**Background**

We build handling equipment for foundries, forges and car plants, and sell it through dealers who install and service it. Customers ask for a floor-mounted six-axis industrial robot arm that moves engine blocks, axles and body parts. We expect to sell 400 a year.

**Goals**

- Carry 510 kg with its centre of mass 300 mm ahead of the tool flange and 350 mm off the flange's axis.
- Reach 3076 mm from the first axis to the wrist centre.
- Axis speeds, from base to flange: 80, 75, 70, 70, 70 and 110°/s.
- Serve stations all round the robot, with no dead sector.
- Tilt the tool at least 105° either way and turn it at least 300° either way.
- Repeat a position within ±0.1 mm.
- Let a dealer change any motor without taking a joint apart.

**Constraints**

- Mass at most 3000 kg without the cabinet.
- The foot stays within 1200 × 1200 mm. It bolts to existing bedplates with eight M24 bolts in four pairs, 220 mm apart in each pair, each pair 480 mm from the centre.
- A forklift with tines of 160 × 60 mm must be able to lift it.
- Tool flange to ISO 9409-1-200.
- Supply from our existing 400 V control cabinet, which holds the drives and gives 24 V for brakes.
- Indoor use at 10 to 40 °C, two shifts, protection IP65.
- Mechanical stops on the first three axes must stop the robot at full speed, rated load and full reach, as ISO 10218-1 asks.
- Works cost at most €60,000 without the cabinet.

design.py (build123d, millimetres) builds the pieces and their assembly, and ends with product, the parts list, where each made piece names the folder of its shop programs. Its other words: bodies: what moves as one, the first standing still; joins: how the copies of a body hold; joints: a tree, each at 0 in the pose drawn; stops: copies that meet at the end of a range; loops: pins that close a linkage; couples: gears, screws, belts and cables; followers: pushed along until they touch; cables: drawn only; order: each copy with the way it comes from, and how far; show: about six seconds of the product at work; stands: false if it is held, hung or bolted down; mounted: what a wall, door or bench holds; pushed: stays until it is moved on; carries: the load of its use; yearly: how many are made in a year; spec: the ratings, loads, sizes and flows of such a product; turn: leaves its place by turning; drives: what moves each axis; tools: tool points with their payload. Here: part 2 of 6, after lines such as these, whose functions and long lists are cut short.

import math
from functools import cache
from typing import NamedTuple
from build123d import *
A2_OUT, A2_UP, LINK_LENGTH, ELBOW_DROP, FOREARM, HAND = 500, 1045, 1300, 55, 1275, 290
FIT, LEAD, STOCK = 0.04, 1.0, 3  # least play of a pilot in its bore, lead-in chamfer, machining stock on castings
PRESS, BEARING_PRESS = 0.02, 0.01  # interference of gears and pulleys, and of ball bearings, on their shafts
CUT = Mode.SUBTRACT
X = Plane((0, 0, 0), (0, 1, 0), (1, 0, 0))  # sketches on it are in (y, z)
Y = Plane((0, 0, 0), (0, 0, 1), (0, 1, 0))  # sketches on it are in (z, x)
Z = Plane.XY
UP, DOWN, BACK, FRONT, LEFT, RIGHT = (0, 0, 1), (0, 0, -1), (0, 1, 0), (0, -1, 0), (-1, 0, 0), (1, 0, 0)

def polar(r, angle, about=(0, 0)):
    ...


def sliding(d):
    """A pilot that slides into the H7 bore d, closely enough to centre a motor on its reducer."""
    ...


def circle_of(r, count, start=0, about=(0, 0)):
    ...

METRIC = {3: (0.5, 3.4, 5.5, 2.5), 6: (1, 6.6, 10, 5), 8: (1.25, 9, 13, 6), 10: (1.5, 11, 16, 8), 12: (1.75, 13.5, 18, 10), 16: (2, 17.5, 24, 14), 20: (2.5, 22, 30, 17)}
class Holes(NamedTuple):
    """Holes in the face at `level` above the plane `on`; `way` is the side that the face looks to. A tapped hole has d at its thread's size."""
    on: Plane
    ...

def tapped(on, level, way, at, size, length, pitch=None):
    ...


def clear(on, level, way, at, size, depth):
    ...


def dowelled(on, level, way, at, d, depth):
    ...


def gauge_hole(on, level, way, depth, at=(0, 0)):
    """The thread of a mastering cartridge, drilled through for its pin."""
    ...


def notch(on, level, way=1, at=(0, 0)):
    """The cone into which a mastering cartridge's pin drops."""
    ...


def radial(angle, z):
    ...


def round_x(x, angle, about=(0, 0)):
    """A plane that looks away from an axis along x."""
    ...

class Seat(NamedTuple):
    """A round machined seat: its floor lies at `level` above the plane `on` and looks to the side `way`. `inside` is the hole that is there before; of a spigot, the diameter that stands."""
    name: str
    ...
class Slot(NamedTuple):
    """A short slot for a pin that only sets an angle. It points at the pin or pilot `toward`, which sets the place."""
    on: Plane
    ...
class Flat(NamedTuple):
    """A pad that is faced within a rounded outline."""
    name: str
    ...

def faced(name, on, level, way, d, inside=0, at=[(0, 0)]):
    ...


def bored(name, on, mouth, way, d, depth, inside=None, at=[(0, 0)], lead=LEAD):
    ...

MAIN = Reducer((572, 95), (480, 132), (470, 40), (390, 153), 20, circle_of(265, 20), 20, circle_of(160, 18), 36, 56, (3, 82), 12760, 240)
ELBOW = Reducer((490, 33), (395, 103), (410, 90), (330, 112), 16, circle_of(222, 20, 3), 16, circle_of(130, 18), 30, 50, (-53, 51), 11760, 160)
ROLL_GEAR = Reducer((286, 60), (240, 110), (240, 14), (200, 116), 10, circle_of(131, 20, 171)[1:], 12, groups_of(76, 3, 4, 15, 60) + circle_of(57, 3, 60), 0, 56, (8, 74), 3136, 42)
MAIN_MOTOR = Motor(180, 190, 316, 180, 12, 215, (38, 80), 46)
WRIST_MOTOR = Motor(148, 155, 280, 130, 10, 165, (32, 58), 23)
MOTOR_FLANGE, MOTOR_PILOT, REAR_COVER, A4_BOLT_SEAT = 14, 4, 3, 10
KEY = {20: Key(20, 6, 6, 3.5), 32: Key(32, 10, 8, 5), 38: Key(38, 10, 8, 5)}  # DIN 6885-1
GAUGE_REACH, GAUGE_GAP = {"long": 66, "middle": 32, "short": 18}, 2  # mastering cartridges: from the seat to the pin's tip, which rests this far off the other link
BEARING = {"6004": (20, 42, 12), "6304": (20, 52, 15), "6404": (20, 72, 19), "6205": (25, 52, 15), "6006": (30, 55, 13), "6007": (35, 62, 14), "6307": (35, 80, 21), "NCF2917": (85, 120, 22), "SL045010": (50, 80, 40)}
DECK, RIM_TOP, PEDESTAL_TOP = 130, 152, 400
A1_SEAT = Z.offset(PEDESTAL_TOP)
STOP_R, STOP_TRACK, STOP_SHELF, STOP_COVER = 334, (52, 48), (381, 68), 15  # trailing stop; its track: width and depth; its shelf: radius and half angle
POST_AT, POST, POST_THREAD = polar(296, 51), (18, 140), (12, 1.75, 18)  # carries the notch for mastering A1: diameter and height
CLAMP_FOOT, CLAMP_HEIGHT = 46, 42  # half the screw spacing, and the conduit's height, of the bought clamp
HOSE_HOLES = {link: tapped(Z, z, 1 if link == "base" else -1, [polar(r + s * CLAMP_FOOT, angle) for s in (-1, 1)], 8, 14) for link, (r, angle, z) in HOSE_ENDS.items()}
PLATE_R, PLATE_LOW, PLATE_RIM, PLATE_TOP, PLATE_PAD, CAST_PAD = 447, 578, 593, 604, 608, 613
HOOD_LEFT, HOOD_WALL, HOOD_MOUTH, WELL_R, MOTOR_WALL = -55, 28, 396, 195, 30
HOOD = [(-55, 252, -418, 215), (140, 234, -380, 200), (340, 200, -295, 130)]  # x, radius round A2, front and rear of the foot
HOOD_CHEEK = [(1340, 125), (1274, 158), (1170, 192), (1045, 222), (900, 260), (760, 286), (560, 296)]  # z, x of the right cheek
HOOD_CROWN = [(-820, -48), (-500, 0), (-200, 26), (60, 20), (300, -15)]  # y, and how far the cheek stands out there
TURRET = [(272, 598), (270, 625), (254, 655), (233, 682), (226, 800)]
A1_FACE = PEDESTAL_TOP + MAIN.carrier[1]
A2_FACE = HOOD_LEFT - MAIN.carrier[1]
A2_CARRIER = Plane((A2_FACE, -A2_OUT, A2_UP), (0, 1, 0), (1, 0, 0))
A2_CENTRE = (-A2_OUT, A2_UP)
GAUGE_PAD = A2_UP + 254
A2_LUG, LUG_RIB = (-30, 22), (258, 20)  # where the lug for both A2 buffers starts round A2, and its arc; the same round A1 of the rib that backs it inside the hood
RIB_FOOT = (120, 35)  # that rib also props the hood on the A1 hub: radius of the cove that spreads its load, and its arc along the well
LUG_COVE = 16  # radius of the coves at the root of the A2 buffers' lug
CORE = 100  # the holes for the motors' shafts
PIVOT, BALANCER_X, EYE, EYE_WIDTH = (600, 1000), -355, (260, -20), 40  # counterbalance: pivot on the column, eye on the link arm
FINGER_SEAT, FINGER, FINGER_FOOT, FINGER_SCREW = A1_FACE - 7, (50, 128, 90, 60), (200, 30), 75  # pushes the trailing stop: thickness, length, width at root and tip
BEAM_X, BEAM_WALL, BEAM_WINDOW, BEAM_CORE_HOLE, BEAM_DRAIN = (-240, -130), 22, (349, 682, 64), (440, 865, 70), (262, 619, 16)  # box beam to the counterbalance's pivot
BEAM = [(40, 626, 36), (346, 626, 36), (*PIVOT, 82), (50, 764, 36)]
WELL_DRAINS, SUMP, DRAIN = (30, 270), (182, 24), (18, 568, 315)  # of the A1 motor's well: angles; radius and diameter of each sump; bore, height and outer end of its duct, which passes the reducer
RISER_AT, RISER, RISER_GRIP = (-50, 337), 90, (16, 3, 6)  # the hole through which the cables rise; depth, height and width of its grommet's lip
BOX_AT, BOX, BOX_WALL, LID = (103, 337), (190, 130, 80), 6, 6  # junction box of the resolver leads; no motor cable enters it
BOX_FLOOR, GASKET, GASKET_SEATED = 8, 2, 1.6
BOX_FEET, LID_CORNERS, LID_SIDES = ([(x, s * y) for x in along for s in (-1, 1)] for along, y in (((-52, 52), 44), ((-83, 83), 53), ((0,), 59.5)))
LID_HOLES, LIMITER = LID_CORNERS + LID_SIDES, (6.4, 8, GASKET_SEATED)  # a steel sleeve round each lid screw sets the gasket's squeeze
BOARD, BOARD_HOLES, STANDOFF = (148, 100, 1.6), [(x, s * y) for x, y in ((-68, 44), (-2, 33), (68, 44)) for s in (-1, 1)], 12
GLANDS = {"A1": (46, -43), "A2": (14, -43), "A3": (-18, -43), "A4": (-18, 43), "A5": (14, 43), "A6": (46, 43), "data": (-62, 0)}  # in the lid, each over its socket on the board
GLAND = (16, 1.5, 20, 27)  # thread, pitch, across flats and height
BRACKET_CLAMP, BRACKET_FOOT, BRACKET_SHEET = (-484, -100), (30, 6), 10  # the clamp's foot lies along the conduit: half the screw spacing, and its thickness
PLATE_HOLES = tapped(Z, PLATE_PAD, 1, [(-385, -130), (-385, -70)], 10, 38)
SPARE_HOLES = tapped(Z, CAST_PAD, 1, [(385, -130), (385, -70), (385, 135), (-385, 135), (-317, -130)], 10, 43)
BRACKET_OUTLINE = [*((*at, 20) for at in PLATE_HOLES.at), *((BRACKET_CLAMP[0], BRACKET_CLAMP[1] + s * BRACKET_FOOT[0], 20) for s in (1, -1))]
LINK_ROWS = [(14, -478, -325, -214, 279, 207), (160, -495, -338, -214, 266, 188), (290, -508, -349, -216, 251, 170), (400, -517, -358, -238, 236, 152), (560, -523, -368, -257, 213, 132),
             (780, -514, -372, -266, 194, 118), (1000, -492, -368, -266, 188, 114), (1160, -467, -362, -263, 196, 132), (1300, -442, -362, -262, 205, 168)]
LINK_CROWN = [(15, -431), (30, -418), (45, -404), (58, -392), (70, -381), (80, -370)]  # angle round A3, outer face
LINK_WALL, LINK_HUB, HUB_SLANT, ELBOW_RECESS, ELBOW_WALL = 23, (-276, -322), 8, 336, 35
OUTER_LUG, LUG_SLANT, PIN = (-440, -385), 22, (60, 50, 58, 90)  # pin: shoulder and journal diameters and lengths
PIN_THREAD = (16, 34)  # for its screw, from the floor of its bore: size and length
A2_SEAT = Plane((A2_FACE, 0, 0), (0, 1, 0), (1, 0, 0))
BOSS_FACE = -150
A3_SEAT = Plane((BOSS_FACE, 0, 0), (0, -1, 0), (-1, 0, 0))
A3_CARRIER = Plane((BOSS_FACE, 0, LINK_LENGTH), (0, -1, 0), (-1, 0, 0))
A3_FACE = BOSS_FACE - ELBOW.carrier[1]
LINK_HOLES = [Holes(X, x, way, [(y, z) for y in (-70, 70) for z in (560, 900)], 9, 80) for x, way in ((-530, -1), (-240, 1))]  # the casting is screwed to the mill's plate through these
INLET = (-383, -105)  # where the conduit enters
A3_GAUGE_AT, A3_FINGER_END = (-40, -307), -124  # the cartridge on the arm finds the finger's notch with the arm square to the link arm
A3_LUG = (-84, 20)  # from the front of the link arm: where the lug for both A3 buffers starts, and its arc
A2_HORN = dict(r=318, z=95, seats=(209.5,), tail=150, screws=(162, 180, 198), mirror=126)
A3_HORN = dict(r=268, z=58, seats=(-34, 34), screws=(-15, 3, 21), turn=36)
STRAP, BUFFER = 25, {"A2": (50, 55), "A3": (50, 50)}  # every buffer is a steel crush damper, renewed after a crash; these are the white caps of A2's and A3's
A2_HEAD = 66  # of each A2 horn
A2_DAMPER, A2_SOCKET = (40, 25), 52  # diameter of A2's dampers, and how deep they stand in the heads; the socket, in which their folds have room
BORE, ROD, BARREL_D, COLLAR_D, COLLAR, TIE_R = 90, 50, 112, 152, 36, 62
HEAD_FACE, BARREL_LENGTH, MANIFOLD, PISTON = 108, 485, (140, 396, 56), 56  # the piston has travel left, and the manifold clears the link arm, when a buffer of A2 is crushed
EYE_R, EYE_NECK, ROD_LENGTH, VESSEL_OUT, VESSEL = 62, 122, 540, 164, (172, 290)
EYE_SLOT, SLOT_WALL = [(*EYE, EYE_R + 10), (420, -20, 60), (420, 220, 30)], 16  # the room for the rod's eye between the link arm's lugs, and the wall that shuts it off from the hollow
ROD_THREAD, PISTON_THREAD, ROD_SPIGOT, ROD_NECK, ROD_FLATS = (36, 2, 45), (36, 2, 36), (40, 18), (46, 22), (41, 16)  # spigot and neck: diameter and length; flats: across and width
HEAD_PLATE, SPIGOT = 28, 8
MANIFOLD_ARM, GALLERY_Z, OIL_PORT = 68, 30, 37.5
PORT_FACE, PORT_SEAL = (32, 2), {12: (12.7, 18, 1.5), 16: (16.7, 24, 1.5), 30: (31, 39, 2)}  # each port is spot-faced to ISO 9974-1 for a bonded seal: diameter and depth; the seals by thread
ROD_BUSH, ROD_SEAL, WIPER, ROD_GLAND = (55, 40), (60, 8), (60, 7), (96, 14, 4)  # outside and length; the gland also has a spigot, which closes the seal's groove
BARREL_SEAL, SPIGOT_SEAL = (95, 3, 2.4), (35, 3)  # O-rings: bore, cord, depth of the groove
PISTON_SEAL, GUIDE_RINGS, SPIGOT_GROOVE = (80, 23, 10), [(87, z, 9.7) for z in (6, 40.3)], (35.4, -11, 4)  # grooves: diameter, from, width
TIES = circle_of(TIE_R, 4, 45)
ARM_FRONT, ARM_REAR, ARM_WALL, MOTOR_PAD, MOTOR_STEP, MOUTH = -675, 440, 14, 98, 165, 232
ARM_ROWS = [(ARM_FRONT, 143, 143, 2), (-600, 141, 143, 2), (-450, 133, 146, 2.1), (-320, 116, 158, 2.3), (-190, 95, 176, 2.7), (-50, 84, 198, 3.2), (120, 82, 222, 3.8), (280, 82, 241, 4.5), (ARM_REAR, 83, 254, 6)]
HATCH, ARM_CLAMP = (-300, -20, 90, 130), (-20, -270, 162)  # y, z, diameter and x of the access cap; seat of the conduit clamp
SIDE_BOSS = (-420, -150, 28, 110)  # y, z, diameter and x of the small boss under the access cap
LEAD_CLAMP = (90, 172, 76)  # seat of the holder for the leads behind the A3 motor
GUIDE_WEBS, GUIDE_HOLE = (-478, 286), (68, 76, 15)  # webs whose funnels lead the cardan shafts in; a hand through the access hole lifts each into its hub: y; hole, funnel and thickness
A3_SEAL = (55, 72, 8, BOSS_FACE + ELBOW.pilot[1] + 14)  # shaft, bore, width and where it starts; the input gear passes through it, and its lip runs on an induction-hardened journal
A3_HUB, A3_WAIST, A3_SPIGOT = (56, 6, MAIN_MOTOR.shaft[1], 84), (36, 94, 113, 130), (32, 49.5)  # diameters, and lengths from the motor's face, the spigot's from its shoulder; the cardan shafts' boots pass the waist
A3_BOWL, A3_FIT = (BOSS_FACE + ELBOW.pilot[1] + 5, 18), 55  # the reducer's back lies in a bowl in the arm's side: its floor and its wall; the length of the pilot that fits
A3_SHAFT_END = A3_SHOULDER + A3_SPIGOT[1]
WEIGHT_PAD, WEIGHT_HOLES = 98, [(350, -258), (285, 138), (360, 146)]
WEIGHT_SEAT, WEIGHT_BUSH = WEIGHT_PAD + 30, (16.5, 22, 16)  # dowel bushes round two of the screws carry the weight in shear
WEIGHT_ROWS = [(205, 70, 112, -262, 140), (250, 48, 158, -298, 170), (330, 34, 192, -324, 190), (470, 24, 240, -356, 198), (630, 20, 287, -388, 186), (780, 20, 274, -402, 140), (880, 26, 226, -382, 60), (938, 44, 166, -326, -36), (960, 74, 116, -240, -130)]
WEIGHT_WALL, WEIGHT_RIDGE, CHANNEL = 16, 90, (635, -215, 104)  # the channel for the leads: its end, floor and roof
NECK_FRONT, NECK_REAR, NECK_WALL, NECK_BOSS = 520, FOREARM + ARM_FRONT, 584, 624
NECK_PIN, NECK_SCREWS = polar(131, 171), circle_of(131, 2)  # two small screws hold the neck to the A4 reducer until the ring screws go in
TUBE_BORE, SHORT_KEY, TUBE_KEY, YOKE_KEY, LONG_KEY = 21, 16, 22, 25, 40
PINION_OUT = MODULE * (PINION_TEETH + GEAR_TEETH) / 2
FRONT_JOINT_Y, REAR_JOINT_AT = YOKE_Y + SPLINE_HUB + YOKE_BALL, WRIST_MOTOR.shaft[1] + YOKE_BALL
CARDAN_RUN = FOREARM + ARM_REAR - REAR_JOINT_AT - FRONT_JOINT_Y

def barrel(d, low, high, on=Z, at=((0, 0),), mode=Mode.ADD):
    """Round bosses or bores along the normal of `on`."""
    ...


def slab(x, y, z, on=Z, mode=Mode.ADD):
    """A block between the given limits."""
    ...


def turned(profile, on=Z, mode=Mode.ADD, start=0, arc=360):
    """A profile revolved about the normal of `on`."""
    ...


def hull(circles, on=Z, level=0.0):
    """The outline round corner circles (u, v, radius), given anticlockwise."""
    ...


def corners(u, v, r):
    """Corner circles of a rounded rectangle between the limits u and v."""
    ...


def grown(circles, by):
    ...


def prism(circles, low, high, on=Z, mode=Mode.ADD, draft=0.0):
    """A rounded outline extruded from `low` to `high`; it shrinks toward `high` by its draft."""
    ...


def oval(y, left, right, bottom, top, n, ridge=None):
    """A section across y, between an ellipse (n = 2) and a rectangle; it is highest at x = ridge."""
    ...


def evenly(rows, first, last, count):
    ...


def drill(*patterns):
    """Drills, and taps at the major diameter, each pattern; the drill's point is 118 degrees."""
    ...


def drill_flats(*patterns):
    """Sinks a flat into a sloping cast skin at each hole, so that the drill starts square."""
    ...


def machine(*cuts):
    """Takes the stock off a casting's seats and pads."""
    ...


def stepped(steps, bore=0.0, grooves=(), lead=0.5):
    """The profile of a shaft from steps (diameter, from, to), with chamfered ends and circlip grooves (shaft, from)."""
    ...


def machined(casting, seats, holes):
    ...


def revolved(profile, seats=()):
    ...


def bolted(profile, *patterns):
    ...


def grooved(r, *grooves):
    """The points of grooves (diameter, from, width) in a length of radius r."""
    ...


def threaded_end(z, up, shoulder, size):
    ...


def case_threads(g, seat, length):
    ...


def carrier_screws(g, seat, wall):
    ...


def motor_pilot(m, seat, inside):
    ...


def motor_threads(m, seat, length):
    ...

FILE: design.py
POST_PROFILE = [*threaded_end(0, -1, POST[0] / 2 - 0.5, POST_THREAD)[::-1], (POST[0] / 2, 0.5), (POST[0] / 2, POST[1] - LEAD), (POST[0] / 2 - LEAD, POST[1]), (0, POST[1])]
POST_DRILLING = [notch(Z, POST[1]), Holes(X, POST[0] / 2, 1, [(0, POST[1] - 24)], 6, POST[0] + 2)]  # the notch, and a hole for a tommy bar


def make_notch_post():
    return bolted(POST_PROFILE, *POST_DRILLING)


# ================================================================ rotating column
A1_MOTOR = Z.offset(A1_FACE + MOTOR_WALL)
A2_MOTOR = Plane((HOOD_LEFT + MOTOR_WALL, -A2_OUT, A2_UP), (0, 1, 0), (1, 0, 0))
PIVOT_FACE = BALANCER_X + EYE_WIDTH / 2
in_box = lambda u, v: (BOX_AT[0] + u, BOX_AT[1] + v)
BOX_HOLES = tapped(Z, PLATE_PAD, 1, [in_box(*p) for p in BOX_FEET], 6, 14)
PIN_DEPTH = PIN[3] - EYE_WIDTH + 2
A1_GAUGE = gauge_hole(Z, PEDESTAL_TOP + POST[1] + GAUGE_GAP + GAUGE_REACH["long"], 1, GAUGE_REACH["long"], POST_AT)
A2_NOTCH_AT = (-19, 78)  # angle and height on the reducer's rim; the pin finds it with the link arm upright
A2_GAUGE = gauge_hole(round_x(A2_FACE + A2_NOTCH_AT[1], A2_NOTCH_AT[0], A2_CENTRE), MAIN.flange[0] / 2 + GAUGE_GAP + GAUGE_REACH["long"], 1, GAUGE_REACH["long"])
FINGER_THREADS = tapped(Z, FINGER_SEAT, -1, [(-STOP_R, s * FINGER_SCREW) for s in (-1, 1)], 20, 35)
FINGER_DOWEL = dowelled(Z, FINGER_SEAT, -1, [(-STOP_R, 0)], 20, 20)
FINGER_PAD = corners((-STOP_R - FINGER[0] / 2 - 2, -STOP_R + FINGER[0] / 2 + 2), (-FINGER_FOOT[0] / 2 - 2, FINGER_FOOT[0] / 2 + 2), 10)
PIVOT_BORE = Holes(X, PIVOT_FACE, -1, [PIVOT], PIN[1], PIN_DEPTH)
FLANGE_HOLES = tapped(X, BEAM_X[0], -1, [(BEAM_WINDOW[0] + s * CLAMP_FOOT, BEAM_WINDOW[1]) for s in (-1, 1)], 8, 13)
COLUMN_DRILLING = [carrier_screws(MAIN, A1_SEAT, MOTOR_WALL), carrier_screws(MAIN, A2_CARRIER, MOTOR_WALL), motor_threads(MAIN_MOTOR, A1_MOTOR, 20), motor_threads(MAIN_MOTOR, A2_MOTOR, 20), PLATE_HOLES, SPARE_HOLES, BOX_HOLES, A1_GAUGE, A2_GAUGE,
                   FLANGE_HOLES, tapped(X, PIVOT_FACE + PIN_DEPTH, -1, [PIVOT], *PIN_THREAD), FINGER_THREADS, FINGER_DOWEL, HOSE_HOLES["column"]]


def hood(wall=0.0):
    """The hood round A2, or with a wall the room in it: a tapering drop shape, cut by its crowned right cheek."""
    with BuildPart() as shell:
        sides = []
        for x, r, front, rear in HOOD:
            low = PLATE_TOP if wall else PLATE_RIM - 8
            outline = [(front + wall + 12, low + 12, 12), (rear - wall - 12, low + 12, 12), (rear - 140, 690, 130 - wall), (*A2_CENTRE, r - wall)]
            sides.append(Face(hull(outline, X, x + (wall if x == HOOD_LEFT else 0))))
        loft(sides)
        cheeks = []
        for y, out in HOOD_CROWN:
            line = [Vector(x + out - 1.05 * wall, y, z) for z, x in HOOD_CHEEK]
            far = [line[-1], Vector(500, y, line[-1].Z), Vector(500, y, line[0].Z), line[0]]
            cheeks.append(Face(Wire([Edge.make_spline(line), *(Edge.make_line(a, b) for a, b in zip(far, far[1:]))])))
        loft(cheeks, mode=CUT)
        fillet(max(shell.faces(), key=lambda f: f.area * f.normal_at().X).edges(), 10)
    return shell.part


PLATE_PADS = [[(*at, 28) for at in PLATE_HOLES.at], corners((RISER_AT[0] - RISER / 2 - 8, BOX_AT[0] + BOX[0] / 2), (BOX_AT[1] - BOX[1] / 2 + 2, BOX_AT[1] + BOX[1] / 2), 14)]
PLATE_RIBS = [[(x + s * 24, y + 4, 20), (x - s * 190, y + 4, 20)] for x, y in SPARE_HOLES.at[2:4] for s in [x / abs(x)]]
COLUMN_SEATS = {"bottom": [bored("A1 carrier seat", Z, A1_FACE - 10, -1, MAIN.carrier[0], 10, CORE), Flat("finger seat", Z, FINGER_SEAT, -1, grown(FINGER_PAD, 2))],
                "top": [faced("A1 motor seat", A1_MOTOR, 0, 1, 356, CORE), motor_pilot(MAIN_MOTOR, A1_MOTOR, CORE), *(Flat("pad", Z, PLATE_PAD, 1, grown(pad, 1), CAST_PAD - PLATE_PAD) for pad in PLATE_PADS),
                        bored("cable hole", Z, PLATE_PAD, 1, RISER, PLATE_PAD - PLATE_LOW + 1, at=[RISER_AT])],
                "left": [bored("A2 carrier seat", X, HOOD_LEFT - 8, -1, MAIN.carrier[0], 8, CORE, [A2_CENTRE]), Seat("pin bore and eye face", X, PIVOT_FACE, -1, PIN[0], PIVOT_FACE - OUTER_LUG[0] + 1, PIN[1] - 1, [PIVOT])],
                "right": [faced("A2 motor seat", A2_MOTOR, 0, 1, 362, CORE), motor_pilot(MAIN_MOTOR, A2_MOTOR, CORE)]}


def hood_blend(x, y, size):
    """A section of the cove in the wedge between the hood's overhanging front and the plate."""
    spot = lambda r, angle: X.from_local_coords((*polar(r, angle, (y - 3, PLATE_RIM + 2.5)), x))
    top, toe, heel = spot(size, 130), spot(size, 192), spot(6, -20)
    return Face(Wire([Edge.make_three_point_arc(top, spot(0.62 * size, 161), toe), Edge.make_line(toe, heel), Edge.make_line(heel, top)]))


def column_beam():
    """A box beam that wraps the turret, and a fork that carries both ends of the counterbalance's pin."""
    pivot, (outside, inside) = X.shift_origin((0, *PIVOT)), OUTER_LUG
    with BuildPart() as beam:
        prism(BEAM, *BEAM_X, X)
        prism(grown(BEAM, -BEAM_WALL), BEAM_X[0] + BEAM_WALL, BEAM_X[1] - BEAM_WALL, X, CUT)
        barrel(BEAM_WINDOW[2] + 2 * BEAM_WALL, *BEAM_X, X, [BEAM_WINDOW[:2]])
        turned([(0, PIVOT_FACE - STOCK), (PIN[0] / 2 - 1, PIVOT_FACE - STOCK), (PIN[0] / 2 - 1, PIVOT_FACE + 4), (48, PIVOT_FACE + 4, 4), (54, BEAM_X[0]), (54, BEAM_X[1]), (0, BEAM_X[1])], pivot)
        turned([(0, outside), (52, outside, 6), (52, inside), (0, inside)], pivot)
        turned([(40, outside), (96, outside, 12), (96, PIVOT_FACE + 30, 40), (80, BEAM_X[0] + 4), (40, BEAM_X[0] + 4), (40, PIVOT_FACE + 8), (EYE_R + 6, PIVOT_FACE + 8, 4), (EYE_R + 6, inside, 4), (40, inside)], pivot, start=-104, arc=116)
        barrel(PIN[0] - 2 * STOCK, outside - 1, inside + 1, pivot, mode=CUT)
        barrel(PIN[1] - 2 * STOCK, PIVOT_FACE - 10, PIVOT_FACE + PIN_DEPTH - STOCK, pivot, mode=CUT)
        barrel(64, BEAM_X[0] + 6, BEAM_X[1] + 1, pivot, mode=CUT)
        for *at, d in (BEAM_WINDOW, BEAM_CORE_HOLE, BEAM_DRAIN):
            barrel(d, BEAM_X[0] - 1, BEAM_X[1] + 1, X, [at], CUT)
    return beam.part

def column_casting():
    carrier, a2 = MAIN.carrier[0] / 2 - STOCK, X.shift_origin((0, *A2_CENTRE))
    with BuildPart() as column:
        add(hood())
        turned([(0, A1_FACE - STOCK), (carrier, A1_FACE - STOCK), (carrier, A1_FACE - 10), (215, A1_FACE - 10), (220, PLATE_LOW, 10), (PLATE_R, PLATE_LOW, 4), (PLATE_R, PLATE_RIM, 6), (330, PLATE_TOP),
                (TURRET[0][0], PLATE_TOP), (*TURRET[1], 40), (*TURRET[3], 60), (*TURRET[4], 10), (0, TURRET[4][1])])
        with BuildPart(mode=Mode.ADD):
            loft([hood_blend(x, front, size) for (x, _, front, _), size in zip(HOOD, (18, 24, 4))])
            slab((296, 400), (-500, 0), (500, 700), mode=CUT)
        for pad in PLATE_PADS + PLATE_RIBS:
            prism(pad, PLATE_LOW + 4, CAST_PAD)
        prism(FINGER_PAD, FINGER_SEAT - STOCK, PLATE_LOW + 4)  # the finger's pad, ribbed to the hub
        for _, y in FINGER_THREADS.at:
            prism([(-STOP_R, y, 15), (-188, y, 15)], A1_FACE - STOCK, PLATE_LOW + 4)
        barrel(28, FINGER_SEAT, A1_GAUGE.level, at=A1_GAUGE.at)
        prism([(*at, 13) for at in HOSE_HOLES["column"].at], HOSE_HOLES["column"].level, PLATE_LOW + 4)
        add(column_beam())
        prism([(780, HOOD_LEFT - 46, 12), (852, HOOD_LEFT + 12, 12), (780, HOOD_LEFT + 12, 12)], -218, -170, Y)  # gusset between the turret and the hood
        turned([(292, HOOD_LEFT + 10), (292, -146, 6), (345, -146, 6), (345, HOOD_LEFT + 10)], a2, start=A2_LUG[0], arc=A2_LUG[1])  # lug for both A2 buffers
        for flank, hand in ((A2_LUG[0], -1), (sum(A2_LUG), 1)):  # coves at its root
            with BuildPart(mode=Mode.ADD):
                turned([(292, HOOD_LEFT + 4), (292, HOOD_LEFT - LUG_COVE), (345, HOOD_LEFT - LUG_COVE), (345, HOOD_LEFT + 4)], a2, start=min(flank, flank + 3 * hand), arc=3)
                barrel(2 * LUG_COVE + 1, 280, 360, round_x(HOOD_LEFT, flank, A2_CENTRE), [(-LUG_COVE, -hand * LUG_COVE)], CUT)
        barrel(24, 330, A2_GAUGE.level, A2_GAUGE.on)
        turned([(0, HOOD_LEFT + 4), (0, HOOD_LEFT - STOCK), (carrier, HOOD_LEFT - STOCK), (carrier, HOOD_LEFT - 8), (208, HOOD_LEFT - 8), (212, HOOD_LEFT + 4)], a2)
        prism(corners((HOOD_LEFT + 1, 20), (-A2_OUT - 55, -A2_OUT + 55), 8), A2_UP + 236, GAUGE_PAD)
        add(hood(HOOD_WALL), mode=CUT)
        turned([(WELL_R - 5, PLATE_RIM), (TURRET[4][0], PLATE_RIM), (TURRET[4][0], 1114), (WELL_R - 5, 1082)], start=LUG_RIB[0], arc=LUG_RIB[1])  # from the hood's floor to its roof
        with BuildPart(mode=Mode.ADD):  # its foot
            (cove, arc), flank = RIB_FOOT, sum(LUG_RIB)
            turned([(WELL_R - 5, PLATE_RIM), (TURRET[4][0], PLATE_RIM), (TURRET[4][0], PLATE_TOP + cove), (WELL_R - 5, PLATE_TOP + cove)], start=flank, arc=arc)
            barrel(2 * cove + 2, 0, PLATE_R, radial(flank, PLATE_TOP), [(cove, -cove)], CUT)
        floor = A1_FACE + MOTOR_WALL + STOCK
        turned([(0, floor), (WELL_R - 6, floor, 6), (WELL_R, PLATE_TOP + 2), (WELL_R + 3, 1300), (0, 1300)], mode=CUT)
        barrel(HOOD_MOUTH, 60, 400, a2, mode=CUT)
        barrel(360, HOOD_LEFT + 4, HOOD_LEFT + MOTOR_WALL + STOCK, a2)
        barrel(CORE, A1_FACE - 20, PLATE_TOP, mode=CUT)
        barrel(CORE, HOOD_LEFT - 20, 0, a2, mode=CUT)
        barrel(RISER - 2 * STOCK, PLATE_LOW - 1, CAST_PAD + 1, at=[RISER_AT], mode=CUT)
        bore, height, end = DRAIN
        for angle in WELL_DRAINS:
            duct = radial(angle, height)
            prism([(0, 0, bore / 2 + 8), (PLATE_LOW - height, 0, bore / 2 + 8)], WELL_R + 10, end, duct)
            barrel(bore, SUMP[0], end, duct, mode=CUT)
            barrel(SUMP[1], height - bore / 2, PLATE_TOP, at=[polar(SUMP[0], angle)], mode=CUT)
    return column.part


def make_column():
    return machined(column_casting(), COLUMN_SEATS, [PIVOT_BORE, *COLUMN_DRILLING])


FINGER_DRILLING = [clear(Y, 0, 1, [(FINGER[0] / 2, s * FINGER_SCREW) for s in (-1, 1)], 20, FINGER_FOOT[1] + 3), dowelled(Y, 0, 1, [(FINGER[0] / 2, 0)], FINGER_DOWEL.d, FINGER_DOWEL.depth + 2)]


def finger_outline(seat=0.0):
    """A blade on a foot; y = 0 is its seat on the column."""
    (_, length, root, tip), (foot, sole) = FINGER, FINGER_FOOT
    side = [(foot / 2, seat), (foot / 2, -sole), (root / 2, -sole), (tip / 2, 36 - length), (tip / 2, -length)]
    with BuildSketch(mode=Mode.PRIVATE) as outline:
        Polygon(*side[::-1], *((-x, y) for x, y in side), align=None)
        fillet(vertices().filter_by_position(Axis.Y, -length - 1, -1), 8)
    return outline.sketch.face()


def make_stop_finger():
    with BuildPart() as finger:
        extrude(finger_outline(), FINGER[0], dir=UP)
        drill(*FINGER_DRILLING)
    return finger.part


BOX_OUTLINE = corners((-BOX[0] / 2, BOX[0] / 2), (-BOX[1] / 2, BOX[1] / 2), 14)
BOX_VENT = Holes(X, BOX[0] / 2 - 0.2, 1, [(-22, BOX_FLOOR + 7)], 12, 12, 9, 1.5)
BOX_DRILLING = [tapped(Z, BOX[2], 1, LID_HOLES, 6, 14), clear(Z, BOX_FLOOR, 1, BOX_FEET, 6, BOX_FLOOR + 2), Holes(Z, BOX_FLOOR, 1, BOARD_HOLES, 3, BOX_FLOOR + 3, BOX_FLOOR + 1.5, 0.5), BOX_VENT]
BOX_SEATS = {"bottom": [Flat("foot", Z, 0, -1, grown(BOX_OUTLINE, 2))], "top": [Flat("rim", Z, BOX[2], 1, grown(BOX_OUTLINE, 3))]}


def box_casting():
    with BuildPart() as box:
        prism(grown(BOX_OUTLINE, 1), BOX[2] + STOCK, -STOCK, draft=1.2)
        with BuildPart(mode=CUT):
            prism(grown(BOX_OUTLINE, 1 - BOX_WALL), BOX[2] + STOCK, BOX_FLOOR, draft=1.2)
            for boss in (*([(u, v, 8), (u * 1.2, v * 1.3, 8)] for u, v in LID_CORNERS), *([(u, v, 6.5), (u, v * 1.3, 6.5)] for u, v in LID_SIDES)):
                prism(boss, BOX[2] + STOCK + 1, 0, mode=CUT, draft=-1.2)
    return box.part


def make_junction_box():
    return machined(box_casting(), BOX_SEATS, BOX_DRILLING)


LID_OUTLINE = grown(BOX_OUTLINE, 3)
LID_DRILLING = Holes(Z, LID, 1, list(GLANDS.values()), GLAND[0], LID + 6, LID + 4, GLAND[1])


def make_box_lid():
    with BuildPart() as lid:
        prism(LID_OUTLINE, 0, LID)
        barrel(METRIC[6][1], 0, LID, at=LID_HOLES, mode=CUT)
        drill(LID_DRILLING)
    return lid.part


GASKET_CORNER = 4
GASKET_WINDOW = [(s * x, t * y) for s, t in ((1, 1), (-1, 1), (-1, -1), (1, -1)) for x, y in ((89, 44), (74, 44), (74, 59), (14, 59), (6, 53))[::s * t]]


def make_lid_gasket():
    with BuildPart() as gasket:
        prism(grown(BOX_OUTLINE, 1), 0, GASKET)
        with BuildSketch():
            Polygon(*GASKET_WINDOW, align=None)
            fillet(vertices(), GASKET_CORNER)
        extrude(amount=GASKET, mode=CUT)
        barrel(LIMITER[1], 0, GASKET, at=LID_HOLES, mode=CUT)
    return gasket.part


def make_resolver_board():
    with BuildPart() as board:
        prism(corners((-BOARD[0] / 2, BOARD[0] / 2), (-BOARD[1] / 2, BOARD[1] / 2), 5), 0, BOARD[2])
        barrel(3.2, 0, BOARD[2], at=BOARD_HOLES, mode=CUT)
    return board.part


BRACKET_HOLES = Holes(Z, BRACKET_SHEET, 1, [(BRACKET_CLAMP[0], BRACKET_CLAMP[1] + s * BRACKET_FOOT[0]) for s in (-1, 1)], 8, BRACKET_SHEET + 5, BRACKET_SHEET + 3, 1.25)


def make_conduit_bracket():
    with BuildPart() as bracket:
        prism(BRACKET_OUTLINE, 0, BRACKET_SHEET)
        barrel(METRIC[10][1], 0, BRACKET_SHEET, at=PLATE_HOLES.at, mode=CUT)
        drill(BRACKET_HOLES)
    return bracket.part


# ================================================================ link arm
def link_section(z, outer, crease, inner, half, flat, wall=0.0):
    big, small = min(44, 0.5 * half), min(26, 0.3 * half)
    ridge, heel, toe = (crease, half - big, big), (inner - small, 0.95 * half - small, small), (outer + small, flat - small, small)
    circles = [toe, ridge, heel]
    return Face(hull(grown([(x, -y, r) for x, y, r in circles] + circles[::-1], -wall), Z, z))


INLET_SEAT = INLET[0] + CLAMP_HEIGHT
INLET_HOLES = tapped(X, INLET_SEAT, -1, [(INLET[1] + s * CLAMP_FOOT, 2) for s in (-1, 1)], 8, 16)
A3_NOTCH = notch(X, A3_FINGER_END, 1, (A3_GAUGE_AT[0], LINK_LENGTH + A3_GAUGE_AT[1]))
LINK_DRILLING = [case_threads(MAIN, A2_SEAT, 38), carrier_screws(ELBOW, A3_CARRIER, ELBOW_WALL), tapped(X, PIVOT_FACE + PIN_DEPTH, -1, [EYE], *PIN_THREAD), INLET_HOLES, A3_NOTCH, *LINK_HOLES]
ELBOW_CENTRE = (0, LINK_LENGTH)
LINK_SEATS = {"right": [faced("A2 case seat", X, A2_FACE, 1, MAIN.flange[0] + 4, MAIN.pilot[0] - 2 * STOCK), bored("A2 case pilot", X, A2_FACE, 1, MAIN.pilot[0], MAIN.pilot[1] + 2),
                        bored("A3 carrier seat", X, A3_FACE + 6, 1, ELBOW.carrier[0], 6, 170, [ELBOW_CENTRE])],
              "left": [faced("A3 screw seat", X, A3_FACE - ELBOW_WALL, -1, 290, 210, [ELBOW_CENTRE]), Seat("pin recess", X, OUTER_LUG[0] - 14, -1, 92, 32, PIN[1] - 1, [EYE]),
                       Seat("pin bore and eye face", X, PIVOT_FACE, -1, PIN[0], PIVOT_FACE - OUTER_LUG[0] + 14, PIN[1] - 1, [EYE])]}
PIN_BORE = Holes(X, PIVOT_FACE, -1, [EYE], PIN[1], PIN_DEPTH)


def link_room():
    with BuildPart() as room:
        loft([link_section(*row, wall=LINK_WALL) for row in evenly(LINK_ROWS, 50, LINK_LENGTH - 90, 15)])
        barrel(ELBOW_RECESS + 44, -520, -200, X, [ELBOW_CENTRE], CUT)
        turned([(0, A2_FACE + 10), (286, A2_FACE + 10), (286, LINK_HUB[0], 8), (238, LINK_HUB[0]), (0, LINK_HUB[0] - 10)], X, CUT)
        prism(grown(EYE_SLOT, SLOT_WALL), OUTER_LUG[1] - SLOT_WALL, PIVOT_FACE + 8 + SLOT_WALL, X, CUT)
        prism(corners((-448, -334), (-170, 120), 30), 0, 80)
        prism([(172, 10, 14), (212, 38, 20), (160, 100, 18), (96, 36, 16)], -440, -406, X)
        prism(corners((-430, -330), (-55, 55), 45), LINK_LENGTH - 260, LINK_LENGTH - 120)
    return room.part


def link_casting():
    z, _, crease, inner, half, flat = LINK_ROWS[-1]
    crown = [(z + half * sine, x, crease + 0.3 * a, inner, half * cosine, flat * cosine) for a, x in LINK_CROWN for cosine, sine in [polar(1, a)]]
    elbow, floor = Plane((0, *ELBOW_CENTRE), FRONT, LEFT), ELBOW_WALL + STOCK - A3_FACE
    with BuildPart() as link:
        loft([link_section(*row) for row in evenly(LINK_ROWS, LINK_ROWS[0][0], z, 20) + crown])
        fillet(faces().sort_by(Axis.Z)[0].edges(), 16)
        with BuildPart(mode=Mode.ADD):  # hub at A2, thinning downward
            barrel(MAIN.flange[0], -340, A2_FACE + STOCK, X)
            slab((-200, 0), (-400, 400), (-400, 400), Plane(Pos(LINK_HUB[1], 0, 40) * Rot(0, -HUB_SLANT, 0)), CUT)
            fillet(max(faces(), key=lambda f: -f.area * f.normal_at().X).edges(), 10)
        with BuildPart(mode=Mode.ADD):  # fork for the counterbalance's eye
            prism([(*EYE, 68), (170, 110, 30), (60, 46, 24)], -475, OUTER_LUG[1], X)
            slab((-100, 0), (-50, 400), (-200, 200), Plane(Pos(-475, 0, 44) * Rot(0, -LUG_SLANT, 0)), CUT)
        prism([(*EYE, 50), (200, 60, 40)], PIVOT_FACE + 8, A2_FACE - 58, X)
        prism(EYE_SLOT, OUTER_LUG[1], PIVOT_FACE + 8, X, CUT)
        barrel(PIN[0] - 2, PIVOT_FACE - STOCK, PIVOT_FACE + 10, X, [EYE])
        barrel(404, A3_FACE - 12, A3_FACE + 6, X, [ELBOW_CENTRE])
        turned([(0, 0), (ELBOW.carrier[0] / 2 - STOCK, 0), (ELBOW.carrier[0] / 2 - STOCK, -A3_FACE - STOCK), (90, -A3_FACE - STOCK), (84, 6 - A3_FACE), (0, 6 - A3_FACE)], elbow, CUT)
        turned([(165, 310), (165, 268), (252, 268, 8), (252, 172, 22), (308, 172, 26), (308, 290, 20)], elbow, start=A3_LUG[0], arc=A3_LUG[1])
        turned([(296, 270), (296, -A3_FINGER_END, 9), (324, -A3_FINGER_END, 9), (330, 270)], elbow, start=A3_LUG[0] - 2, arc=7)  # finger for mastering A3
        barrel(64, -278, -258, X, LINK_HOLES[0].at[1::2])
        prism([(-262, -98, 16), (-238, -148, 16)], -292, -276, X)  # raised pad on the hub
        add(link_room(), mode=CUT)
        prism([(*p, 18) for p in INLET_HOLES.at], INLET_SEAT, INLET_SEAT + 30, X)
        turned([(0, floor - 10), (104, floor - 10), (110, floor), (ELBOW_RECESS / 2 - 2, floor, 6), (ELBOW_RECESS / 2 + 4, 520), (0, 520)], elbow, CUT)
        barrel(MAIN.pilot[0] - 2 * STOCK, A2_FACE - 46, A2_FACE + 10, X, mode=CUT)
        with BuildPart(mode=CUT):  # relief behind the reducer
            barrel(MAIN.pilot[0] - 2 * STOCK, -340, A2_FACE, X)
            slab((-400, 0), (-400, 400), (22, 400), mode=CUT)
            slab((-200, 22), (-400, 400), (-400, 400), Plane(Pos(LINK_HUB[1], 0, 40) * Rot(0, -HUB_SLANT, 0)), CUT)
        for d, low, high in ((PIN[0], -480, OUTER_LUG[1] + 1), (PIN[1], PIVOT_FACE - 10, PIVOT_FACE + PIN_DEPTH - STOCK)):
            barrel(d - 2 * STOCK, low, high, X, [EYE], CUT)
    return link.part


def make_link_arm():
    return machined(link_casting(), LINK_SEATS, [PIN_BORE, *LINK_DRILLING])


def horn_seat(h, angle, hand):
    """The buffer's seat at one end of a stop horn: z points along the arc, away from the horn."""
    return Plane((*polar(h["r"], angle), h["z"]), (0, 0, 1), (*polar(hand, angle + 90), 0))


def horn_holes(g, h):
    ends, floor = zip(h["seats"], (1,) if "tail" in h else (-1, 1)), -A2_DAMPER[1] if "tail" in h else 0
    return [clear(Z, g.flange[1] + STRAP, 1, [polar(math.hypot(*g.case_holes[0]), a) for a in h["screws"]], g.case_screw, STRAP + 3), *(tapped(horn_seat(h, a, hand), floor, 1, [(0, 0)], 10, 20) for a, hand in ends)]


def strap_span(h):
    return h["screws"][0] - 6, h["screws"][-1] - h["screws"][0] + 12


def horn_casting(g, h):
    """A strap under the reducer's screws, and a horn along its rim that swells toward each buffer."""
    face, rim, (start, arc) = g.flange[1], g.flange[0] / 2, strap_span(h)
    first, last = h.get("tail", h["seats"][0]), h["seats"][-1]
    swell = [(0, rim + 16, 12), (0.45, rim + 19, 16), (0.75, h["r"] - 6, 24), (0.9, h["r"], A2_HEAD / 2), (1, h["r"], A2_HEAD / 2)] if "tail" in h else [(0, h["r"], 27), (0.12, h["r"], 27), (0.35, h["r"] - 8, 18), (0.65, h["r"] - 8, 18), (0.88, h["r"], 27), (1, h["r"], 27)]
    with BuildPart() as horn:
        rings = []
        for t, r, size in evenly(swell, 0, 1, 11):
            lift = (STRAP / 2) * (1 - t) if "tail" in h else 0
            rings.append(Face(Wire.make_circle(size, horn_seat({"r": r, "z": h["z"] + lift}, first + t * (last - first), 1))))
        loft(rings)
        if "tail" in h:  # an ear stands out from the tail
            prism([(*polar(rim + 14, first + 5), 16), (*polar(rim + 36, first + 4), 9)], h["z"] + 7, h["z"] + 18)
        inner = g.nose[0] / 2 + 4
        turned([(inner, face - STOCK), (rim + 14, face - STOCK), (rim + 14, face + STRAP + STOCK), (inner, face + STRAP + STOCK)], start=start, arc=arc)
        if "tail" in h:  # the damper's socket
            turned([(0, -A2_DAMPER[1]), (A2_SOCKET / 2 - 0.5, -A2_DAMPER[1], 4), (A2_SOCKET / 2, 1), (0, 1)], horn_seat(h, last, 1), CUT)
        for cut, in horn_seats(g).values():
            machine(cut._replace(level=cut.level + cut.way * STOCK, depth=60))
    return horn.part


def horn_seats(g):
    heads = 2 * math.hypot(*g.case_holes[0]) + METRIC[g.case_screw][2] + 6
    return {"bottom": [faced("strap's seat", Z, g.flange[1], -1, g.flange[0] + 4, g.nose[0])], "top": [faced("screw seats", Z, g.flange[1] + STRAP, 1, round(heads), g.nose[0])]}


def make_front_horn():
    return machined(horn_casting(MAIN, A2_HORN), horn_seats(MAIN), horn_holes(MAIN, A2_HORN))


def make_rear_horn():
    with BuildPart() as horn:
        mirror(make_front_horn(), about=Plane.XZ)
    return horn.part


def make_elbow_horn():
    return machined(horn_casting(ELBOW, A3_HORN), horn_seats(ELBOW), horn_holes(ELBOW, A3_HORN))


# ================================================================ counterbalance (along z from the rear pivot)
BARREL_END = HEAD_FACE + BARREL_LENGTH
BARREL_PROFILE = [(BORE / 2 + 2, 0), (COLLAR_D / 2 - 1, 0), (COLLAR_D / 2, 1), (COLLAR_D / 2, COLLAR + 14), (BARREL_D / 2, COLLAR + 14 + 45), (BARREL_D / 2, BARREL_LENGTH - COLLAR - 14 - 45), (COLLAR_D / 2, BARREL_LENGTH - COLLAR - 14),
                  (COLLAR_D / 2, BARREL_LENGTH - 1), (COLLAR_D / 2 - 1, BARREL_LENGTH), (BORE / 2 + 2, BARREL_LENGTH), (BORE / 2, BARREL_LENGTH - 4), (BORE / 2, 4)]
BARREL_HOLES = [tapped(Z, 0, -1, TIES, 16, 30), tapped(Z, BARREL_LENGTH, 1, TIES, 16, 30)]


def make_barrel():
    with BuildPart() as tube:
        turned(BARREL_PROFILE)
        drill(*BARREL_HOLES)
    return tube.part


BREATHER = tapped(Z, HEAD_FACE - HEAD_PLATE - 2, -1, [(35, 0)], 10, 10, 1)._replace(depth=HEAD_PLATE + SPIGOT + 5)
HEAD_HOLES = [clear(Z, HEAD_FACE - HEAD_PLATE, -1, TIES, 16, HEAD_PLATE + 3), BREATHER]
EYE_HALF, EYE_BORE = EYE_WIDTH / 2 - 0.5, BEARING["SL045010"][1] - 2 * PRESS
EYE_SEATS = {side: [faced("cheek", X, way * EYE_HALF, way, 2 * EYE_R + 4, EYE_BORE - 2 * STOCK), *([bored("bearing seat", X, -EYE_HALF, -1, EYE_BORE, 2 * EYE_HALF + 1)] if way < 0 else [])] for side, way in (("right", 1), ("left", -1))}
HEAD_SEATS = {**EYE_SEATS, "top": [faced("spigot's end", Z, HEAD_FACE + SPIGOT, 1, BORE + 10), Seat("flange and spigot", Z, HEAD_FACE, 1, 200, SPIGOT, BORE - FIT, spigot=True)],
              "bottom": [faced("screw seats", Z, HEAD_FACE - HEAD_PLATE, -1, METRIC[16][2] + 2, METRIC[16][1], TIES)]}


def eye_ring(*web):
    """The ring round a bearing, on a web that is a little thinner."""
    prism([(0, 0, EYE_R - 2), *web], 2 - EYE_HALF, EYE_HALF - 2, X)
    barrel(2 * EYE_R, -EYE_HALF - STOCK, EYE_HALF + STOCK, X)
    barrel(EYE_BORE - 2 * STOCK, -30, 30, X, mode=CUT)


def head_casting():
    half = MANIFOLD[0] / 2
    with BuildPart() as head:
        eye_ring((30, HEAD_FACE - 40, 30), (-30, HEAD_FACE - 40, 30))
        prism(corners((-half, half), (-half, half), 22), HEAD_FACE - HEAD_PLATE - 2, HEAD_FACE + STOCK)
        barrel(BORE + 2 * STOCK, HEAD_FACE, HEAD_FACE + SPIGOT + STOCK)
    return head.part


def make_rear_head():
    return machined(head_casting(), HEAD_SEATS, HEAD_HOLES)


EYE_THREAD = tapped(Z, -EYE_NECK, -1, [(0, 0)], ROD_THREAD[0], ROD_THREAD[2] + 3, ROD_THREAD[1])
ROD_EYE_SEATS = {**EYE_SEATS, "bottom": [faced("rod seat", Z, -EYE_NECK, -1, 56)]}


def eye_casting():
    with BuildPart() as eye:
        eye_ring((-5, -EYE_NECK + 40, 24), (5, -EYE_NECK + 40, 24))
        turned([(0, -EYE_NECK - STOCK), (26, -EYE_NECK - STOCK), (26, -72), (16, -52), (0, -52)])
    return eye.part


def make_rod_eye():
    return machined(eye_casting(), ROD_EYE_SEATS, [EYE_THREAD])


VESSEL_PORTS = Holes(Z, 0, -1, [(0, -VESSEL_OUT), (0, VESSEL_OUT)], 30, GALLERY_Z + 4, 20, 1.5)
VALVE_PORT = Holes(X, PORT_FACE[1] - MANIFOLD_ARM / 2, -1, [(-160, GALLERY_Z)], 12, MANIFOLD_ARM / 2 - PORT_FACE[1], 16, 1.5)
GAUGE_PORT = VALVE_PORT._replace(at=[(160, GALLERY_Z)], d=16)
GALLERY_ENDS = [Holes(Y, s * (MANIFOLD[1] / 2 - PORT_FACE[1]), s, [(GALLERY_Z, 0)], 16, MANIFOLD[1] / 2 - PORT_FACE[1] - OIL_PORT, 16, 1.5) for s in (-1, 1)]
SIDE_PORTS = [VALVE_PORT, GAUGE_PORT, *GALLERY_ENDS]

PORT_FACES = [Seat("sealing face", h.on, h.level, h.way, *PORT_FACE, at=h.at) for h in SIDE_PORTS]
GLAND_THREADS = tapped(Z, MANIFOLD[2], 1, circle_of(39, 4, 45), 8, 13)
MANIFOLD_HOLES = [clear(Z, MANIFOLD[2], 1, TIES, 16, MANIFOLD[2] + 3), VESSEL_PORTS, Holes(Z, -SPIGOT, -1, [(0, -OIL_PORT), (0, OIL_PORT)], 10, GALLERY_Z + SPIGOT), *SIDE_PORTS, GLAND_THREADS]
ROD_SEAL_AT = MANIFOLD[2] - ROD_GLAND[2] - ROD_SEAL[1]
ROD_SEATS = [bored("rod seal's seat", Z, MANIFOLD[2], 1, ROD_SEAL[0], MANIFOLD[2] - ROD_SEAL_AT, 25, lead=0.5), bored("bush's seat", Z, -SPIGOT, -1, *ROD_BUSH, 25, lead=0.5),
             Seat("rod's passage", Z, ROD_SEAL_AT + 1, -1, ROD + 0.5, ROD_SEAL_AT + SPIGOT - ROD_BUSH[1] + 1, 25)]


def manifold_outline():
    with BuildSketch() as outline:
        Rectangle(MANIFOLD[0], MANIFOLD[0])
        Rectangle(MANIFOLD_ARM, MANIFOLD[1])
        fillet(outline.vertices(), 12)
    return outline.sketch


def make_manifold():
    with BuildPart() as block:
        extrude(manifold_outline(), MANIFOLD[2])
        turned([(BARREL_SEAL[0] / 2, 0), (BARREL_SEAL[0] / 2 + 4, 0), (BARREL_SEAL[0] / 2 + 4, BARREL_SEAL[2]), (BARREL_SEAL[0] / 2, BARREL_SEAL[2])], mode=CUT)
        barrel(BORE - FIT, -SPIGOT, 0)
        machine(*ROD_SEATS, *PORT_FACES)
        drill(*MANIFOLD_HOLES)
    return block.part


GLAND_BOLTS = clear(Z, ROD_GLAND[1], 1, GLAND_THREADS.at, 8, ROD_GLAND[1] + 3)
GLAND_PROFILE = [(ROD / 2 + 0.2, -ROD_GLAND[2]), *stepped([(sliding(ROD_SEAL[0]), -ROD_GLAND[2], 0), (ROD_GLAND[0], 0, ROD_GLAND[1])])[1:-1],
                 (WIPER[0] / 2 + 0.5, ROD_GLAND[1]), (WIPER[0] / 2, ROD_GLAND[1] - 0.5), (WIPER[0] / 2, ROD_GLAND[1] - WIPER[1]), (ROD / 2 + 0.2, ROD_GLAND[1] - WIPER[1])]
SPIGOT_R, NECK_FROM = sliding(ROD_SPIGOT[0]) / 2, ROD_LENGTH - ROD_NECK[1]
ROD_PROFILE = [*threaded_end(-ROD_SPIGOT[1], -1, SPIGOT_R - 0.5, PISTON_THREAD)[::-1], (SPIGOT_R, 0.5 - ROD_SPIGOT[1]), *grooved(SPIGOT_R, SPIGOT_GROOVE), (SPIGOT_R, 0), (ROD / 2 - 1, 0), (ROD / 2, 1),
               (ROD / 2, NECK_FROM - 5), (ROD_NECK[0] / 2, NECK_FROM), *threaded_end(ROD_LENGTH, 1, ROD_NECK[0] / 2, ROD_THREAD)]
FLATS_AT = ROD_LENGTH - ROD_NECK[1] / 2
PISTON_R = BORE / 2 - 0.25  # it runs on its guide rings, clear of the barrel
PISTON_PROFILE = [(PISTON_THREAD[0] / 2, 0), (PISTON_R - 1, 0), (PISTON_R, 1), *grooved(PISTON_R, GUIDE_RINGS[0], PISTON_SEAL, GUIDE_RINGS[1]), (PISTON_R, PISTON - 1), (PISTON_R - 1, PISTON),
                  (ROD_SPIGOT[0] / 2 + 0.8, PISTON), (ROD_SPIGOT[0] / 2, PISTON - 2.5), (ROD_SPIGOT[0] / 2, PISTON - ROD_SPIGOT[1] - 0.5), (PISTON_THREAD[0] / 2, PISTON - ROD_SPIGOT[1] - 0.5)]
SPANNER_HOLES = Holes(Z, 0, -1, circle_of(30, 2), 8, 10)
PIN_PROFILE = stepped([(PIN[0] - FIT, -PIN[2], 0), (PIN[1] - 0.02, 0, PIN[3])], METRIC[16][1], lead=LEAD)


def make_rod_gland():
    return bolted(GLAND_PROFILE, GLAND_BOLTS)


def make_piston_rod():
    with BuildPart() as rod:
        turned(ROD_PROFILE)
        for side in (-1, 1):
            slab(sorted((side * ROD_FLATS[0] / 2, side * ROD)), (-ROD, ROD), (FLATS_AT - ROD_FLATS[1] / 2, FLATS_AT + ROD_FLATS[1] / 2), mode=CUT)
    return rod.part


def make_piston():
    return bolted(PISTON_PROFILE, SPANNER_HOLES)


def make_pivot_pin():
    return revolved(PIN_PROFILE)


# ================================================================ arm
AXIS_Z = -ELBOW_DROP
A3_MOTOR = Plane((MOTOR_PAD, 0, 0), (0, 1, 0), (1, 0, 0))
WRIST_MOTORS = {axis: Plane((0, ARM_REAR, AXIS_Z + k * MOTOR_STEP), (1, 0, 0), (0, 1, 0)) for axis, k in (("A4", 1), ("A5", 0), ("A6", -1))}
ARM_MOUTH = Plane((0, ARM_FRONT, AXIS_Z), (0, 0, 1), (0, -1, 0))
ARM_CLAMP_HOLES = tapped(Z, ARM_CLAMP[2], 1, [(ARM_CLAMP[0], ARM_CLAMP[1] + s * CLAMP_FOOT) for s in (-1, 1)], 8, 18)
LEAD_CLAMP_HOLES = tapped(X, LEAD_CLAMP[0], 1, [(LEAD_CLAMP[1] + s * CLAMP_FOOT, LEAD_CLAMP[2]) for s in (-1, 1)], 8, 12)
A3_GAUGE = gauge_hole(X, A3_FINGER_END + GAUGE_GAP + GAUGE_REACH["middle"], 1, 22, A3_GAUGE_AT)
ARM_SLOT = Slot(ARM_MOUTH, 0, 1, NECK_PIN, (0, 0), 10, 13)  # the pilot centres the wrist, and the pin sets its angle
ARM_TIE_HOLE = Holes(X, ARM_CLAMP[0] + 21, 1, [(ARM_CLAMP[1], ARM_CLAMP[2] - 22)], 9, 44)  # the casting is screwed to the mill's plate through it
# The arm, the neck, the fork and the swing housing are A356 in the T6 temper, and the screws that carry a load go about two diameters into them
A3_MOTOR_THREADS = motor_threads(MAIN_MOTOR, A3_MOTOR, 29)
ARM_DRILLING = [case_threads(ELBOW, A3_SEAT, 36), case_threads(ROLL_GEAR, ARM_MOUTH, 24), A3_MOTOR_THREADS, *(motor_threads(WRIST_MOTOR, seat, 24) for seat in WRIST_MOTORS.values()),
                tapped(X, WEIGHT_PAD, 1, WEIGHT_HOLES, 16, 43), ARM_CLAMP_HOLES, LEAD_CLAMP_HOLES, A3_GAUGE, ARM_TIE_HOLE]
BUSH_SEATS = [bored("dowel seats", X, WEIGHT_PAD, way, WEIGHT_BUSH[1] + play, WEIGHT_BUSH[2] / 2 + room, 0, WEIGHT_HOLES[:count], 0.5) for way, play, room, count in ((1, -PRESS, 0, 2), (-1, FIT, 0.5, 1))]  # in the arm, in the weight
BUSH_SLOT = Slot(X, WEIGHT_PAD, -1, WEIGHT_HOLES[1], WEIGHT_HOLES[0], WEIGHT_BUSH[1], BUSH_SEATS[1].depth)  # in the weight, for the second bush


def arm_section(y, half, high, n, wall=0.0):
    return oval(y, wall - half, half - wall, AXIS_Z - high + wall, AXIS_Z + high - wall, n)


ARM_SEATS = {"left": [faced("A3 case seat", X, BOSS_FACE, -1, ELBOW.flange[0] + 4, ELBOW.pilot[0] - 2 * STOCK), bored("A3 case pilot", X, BOSS_FACE, -1, ELBOW.pilot[0], A3_FIT + 2), bored("seal seat", X, A3_SEAL[3], -1, *A3_SEAL[1:3], A3_SEAL[1] - 8)],
             "right": [Flat("A3 motor pad", X, MOTOR_PAD, 1, corners((-106, 106), (-106, 106), 30)), motor_pilot(MAIN_MOTOR, A3_MOTOR, CORE), faced("weight pads", X, WEIGHT_PAD, 1, 56, 0, WEIGHT_HOLES),
                       faced("access hole's rim", X, HATCH[3], 1, 124, HATCH[2] - 2 * STOCK, [HATCH[:2]]), bored("access hole", X, HATCH[3], 1, HATCH[2], 14, at=[HATCH[:2]]), BUSH_SEATS[0]],
             "front": [faced("wrist seat", ARM_MOUTH, 0, 1, ROLL_GEAR.flange[0] + 6, MOUTH - 2 * STOCK), bored("wrist pilot", ARM_MOUTH, 0, 1, MOUTH, NECK_BOSS - NECK_REAR + 4), ARM_SLOT],
             "rear": [Flat("motor face", Y, ARM_REAR, 1, corners((AXIS_Z - 258, AXIS_Z + 258), (-86, 86), 12)), bored("motor pilots", Y, ARM_REAR, 1, WRIST_MOTOR.pilot, MOTOR_PILOT + 1, at=[(seat.origin.Z, 0) for seat in WRIST_MOTORS.values()])]}


def arm_room():
    with BuildPart() as room:
        loft([arm_section(*row, wall=ARM_WALL) for row in evenly(ARM_ROWS, ARM_FRONT + 36, ARM_REAR - 34, 14)])
        barrel(52, 38, 100, X, WEIGHT_HOLES, CUT)
        prism(corners((-98, 98), (-98, 98), 26), 66, 100, X, CUT)
        barrel(30, 54, 70, X, A3_MOTOR_THREADS.at, CUT)
        barrel(MAIN_MOTOR.pilot - 4, 40, MOTOR_PAD - 20, X)  # the motor's pad is cored out between its screws
        hole, funnel, thick = GUIDE_HOLE
        for y in GUIDE_WEBS:
            slab((-funnel / 2 - 6, funnel / 2 + 6), (y, y + thick), (-400, 400), mode=CUT)
            spread = PINION_OUT + (MOTOR_STEP - PINION_OUT) * (y + thick / 4 + FOREARM - FRONT_JOINT_Y) / CARDAN_RUN
            for k in (-1, 0, 1):
                turned([(0, y - 1), (hole / 2, y - 1), (hole / 2, y + thick / 3), (funnel / 2, y + thick), (funnel / 2, y + thick + 1), (0, y + thick + 1)], Y.shift_origin((0, 0, AXIS_Z + k * spread)))
    return room.part


def arm_casting():
    with BuildPart() as arm:
        loft([arm_section(*row) for row in evenly(ARM_ROWS, ARM_FRONT - STOCK, ARM_REAR + STOCK, 16)])
        turned([(0, BOSS_FACE - STOCK), (245, BOSS_FACE - STOCK), (245, -128), (243, -127), (242, -90, 6), (225, -76), (120, -68), (0, -68)], X)
        prism(corners((-104, 104), (-104, 104), 30), 56, MOTOR_PAD + STOCK, X, draft=3)
        for at in WEIGHT_HOLES:
            turned([(0, 40), (29, 40), (26, WEIGHT_PAD + STOCK), (0, WEIGHT_PAD + STOCK)], X.shift_origin((0, *at)))
        turned([(0, 85), (66, 85), (60, HATCH[3] + STOCK), (0, HATCH[3] + STOCK)], X.shift_origin((0, *HATCH[:2])))
        turned([(0, 70), (SIDE_BOSS[2] / 2 + 6, 70), (SIDE_BOSS[2] / 2, SIDE_BOSS[3], 3), (0, SIDE_BOSS[3])], X.shift_origin((0, *SIDE_BOSS[:2])))
        prism(corners((ARM_CLAMP[0] - 20, ARM_CLAMP[0] + 20), (ARM_CLAMP[1] - 66, ARM_CLAMP[1] + 66), 18), 70, ARM_CLAMP[2], draft=1)
        prism([(-50, 58, 58), (-10, 10, 10), (-10, 160, 10), (-98, 170, 10)], 0, 50, Plane(Pos(0, -182, -232) * Rot(-10, 0, 0)))  # bracket for the mastering gauge
        prism([(*A3_GAUGE_AT, 16), (-34, -250, 22)], -108, A3_GAUGE.level, X)
        prism([(*at, 14) for at in LEAD_CLAMP_HOLES.at], 68, LEAD_CLAMP[0], X)
        add(arm_room(), mode=CUT)
        barrel(MOUTH - 2 * STOCK, ARM_FRONT - 10, ARM_FRONT + 45, Y, [(AXIS_Z, 0)], CUT)
        barrel(WRIST_MOTOR.pilot - 2 * STOCK, ARM_REAR - 40, ARM_REAR + 10, Y, [(seat.origin.Z, 0) for seat in WRIST_MOTORS.values()], CUT)
        wide, (deep, wall), seal, lip = ELBOW.pilot[0] / 2 - STOCK, A3_BOWL, A3_SEAL[1] / 2, A3_SEAL[3] + ARM_WALL
        turned([(0, -100), (wide + wall + 4, -100), (wide + wall + 1, deep + wall, wall), (seal + 24, deep + wall), (seal + 18, lip), (0, lip)], X)
        turned([(0, BOSS_FACE - 10), (wide, BOSS_FACE - 10), (wide, deep), (seal + 12, deep), (seal + 10, A3_SEAL[3]), (seal - 4, A3_SEAL[3]), (seal - 4, 0), (CORE / 2, 0), (CORE / 2, MOTOR_PAD + 10), (0, MOTOR_PAD + 10)], X, CUT)
        barrel(HATCH[2] - 2 * STOCK, 40, HATCH[3] + 10, X, [HATCH[:2]], CUT)
    return arm.part


def make_arm_housing():
    return machined(arm_casting(), ARM_SEATS, ARM_DRILLING)


WEIGHT_SCREWS = clear(X, WEIGHT_SEAT, 1, WEIGHT_HOLES, 16, WEIGHT_SEAT - WEIGHT_PAD + 3)


def weight_section(y, left, right, bottom, top, wall=0.0):
    return oval(y, left + wall, right - wall, bottom + wall, top - wall, 2.3, WEIGHT_RIDGE)


WEIGHT_CLAMPING = [Holes(X, x, way, [at], 9, 30) for way, flats in ((1, (215, 225)), (-1, (37, 29))) for x, at in zip(flats, ((840, 10), (860, -250)))]  # the casting is screwed to the mill's plate through these
WEIGHT_SEATS = {"left": [faced("pads", X, WEIGHT_PAD, -1, 54, METRIC[16][1], WEIGHT_HOLES), BUSH_SEATS[1], BUSH_SLOT], "right": [faced("screw seats", X, WEIGHT_SEAT, 1, 30, METRIC[16][1], WEIGHT_HOLES)]}


def weight_casting():
    """A heavy hood over the wrist motors' plugs; its mouth looks forward and out."""
    with BuildPart() as weight:
        loft([weight_section(*row) for row in WEIGHT_ROWS])
        loft([weight_section(*row, wall=WEIGHT_WALL + 4) for row in evenly(WEIGHT_ROWS, CHANNEL[0] + WEIGHT_WALL, 900, 5)], mode=CUT)
        prism(corners((-100, WEIGHT_PAD + 4), (40, 790), 66), -500, 400, mode=CUT)  # room for the motors
        prism(corners((100, CHANNEL[0]), CHANNEL[1:], 12), 0, 400, X, CUT)
        prism(corners((396, 740), (-290, 162), 50), 0, 150, X, CUT, draft=4)  # room for their plugs
        with BuildPart(mode=CUT):  # cored out under the channel
            loft([weight_section(*row, wall=2 * WEIGHT_WALL) for row in evenly(WEIGHT_ROWS, 400, CHANNEL[0] + 40, 4)])
            slab((0, 400), (0, 1000), (CHANNEL[1] - 26, 400), mode=CUT)
        barrel(40, 268, 330, X, [(CHANNEL[0] - 4, -62)], CUT)
        barrel(52, WEIGHT_PAD - STOCK, WEIGHT_PAD + 8, X, WEIGHT_HOLES)
        barrel(44, WEIGHT_SEAT + STOCK, 330, X, WEIGHT_HOLES, CUT)
        drill_flats(*WEIGHT_CLAMPING)
    return weight.part


def make_rear_weight():
    return machined(weight_casting(), WEIGHT_SEATS, [WEIGHT_SCREWS, *WEIGHT_CLAMPING])


A3_SHAFT_KEYS = [(KEY[A3_SPIGOT[0]], A3_SHAFT_END - 23, LONG_KEY)]
A3_JOURNAL, A3_SOCKET = A3_SEAL[0] - 0.02, MAIN_MOTOR.shaft[0] / 2
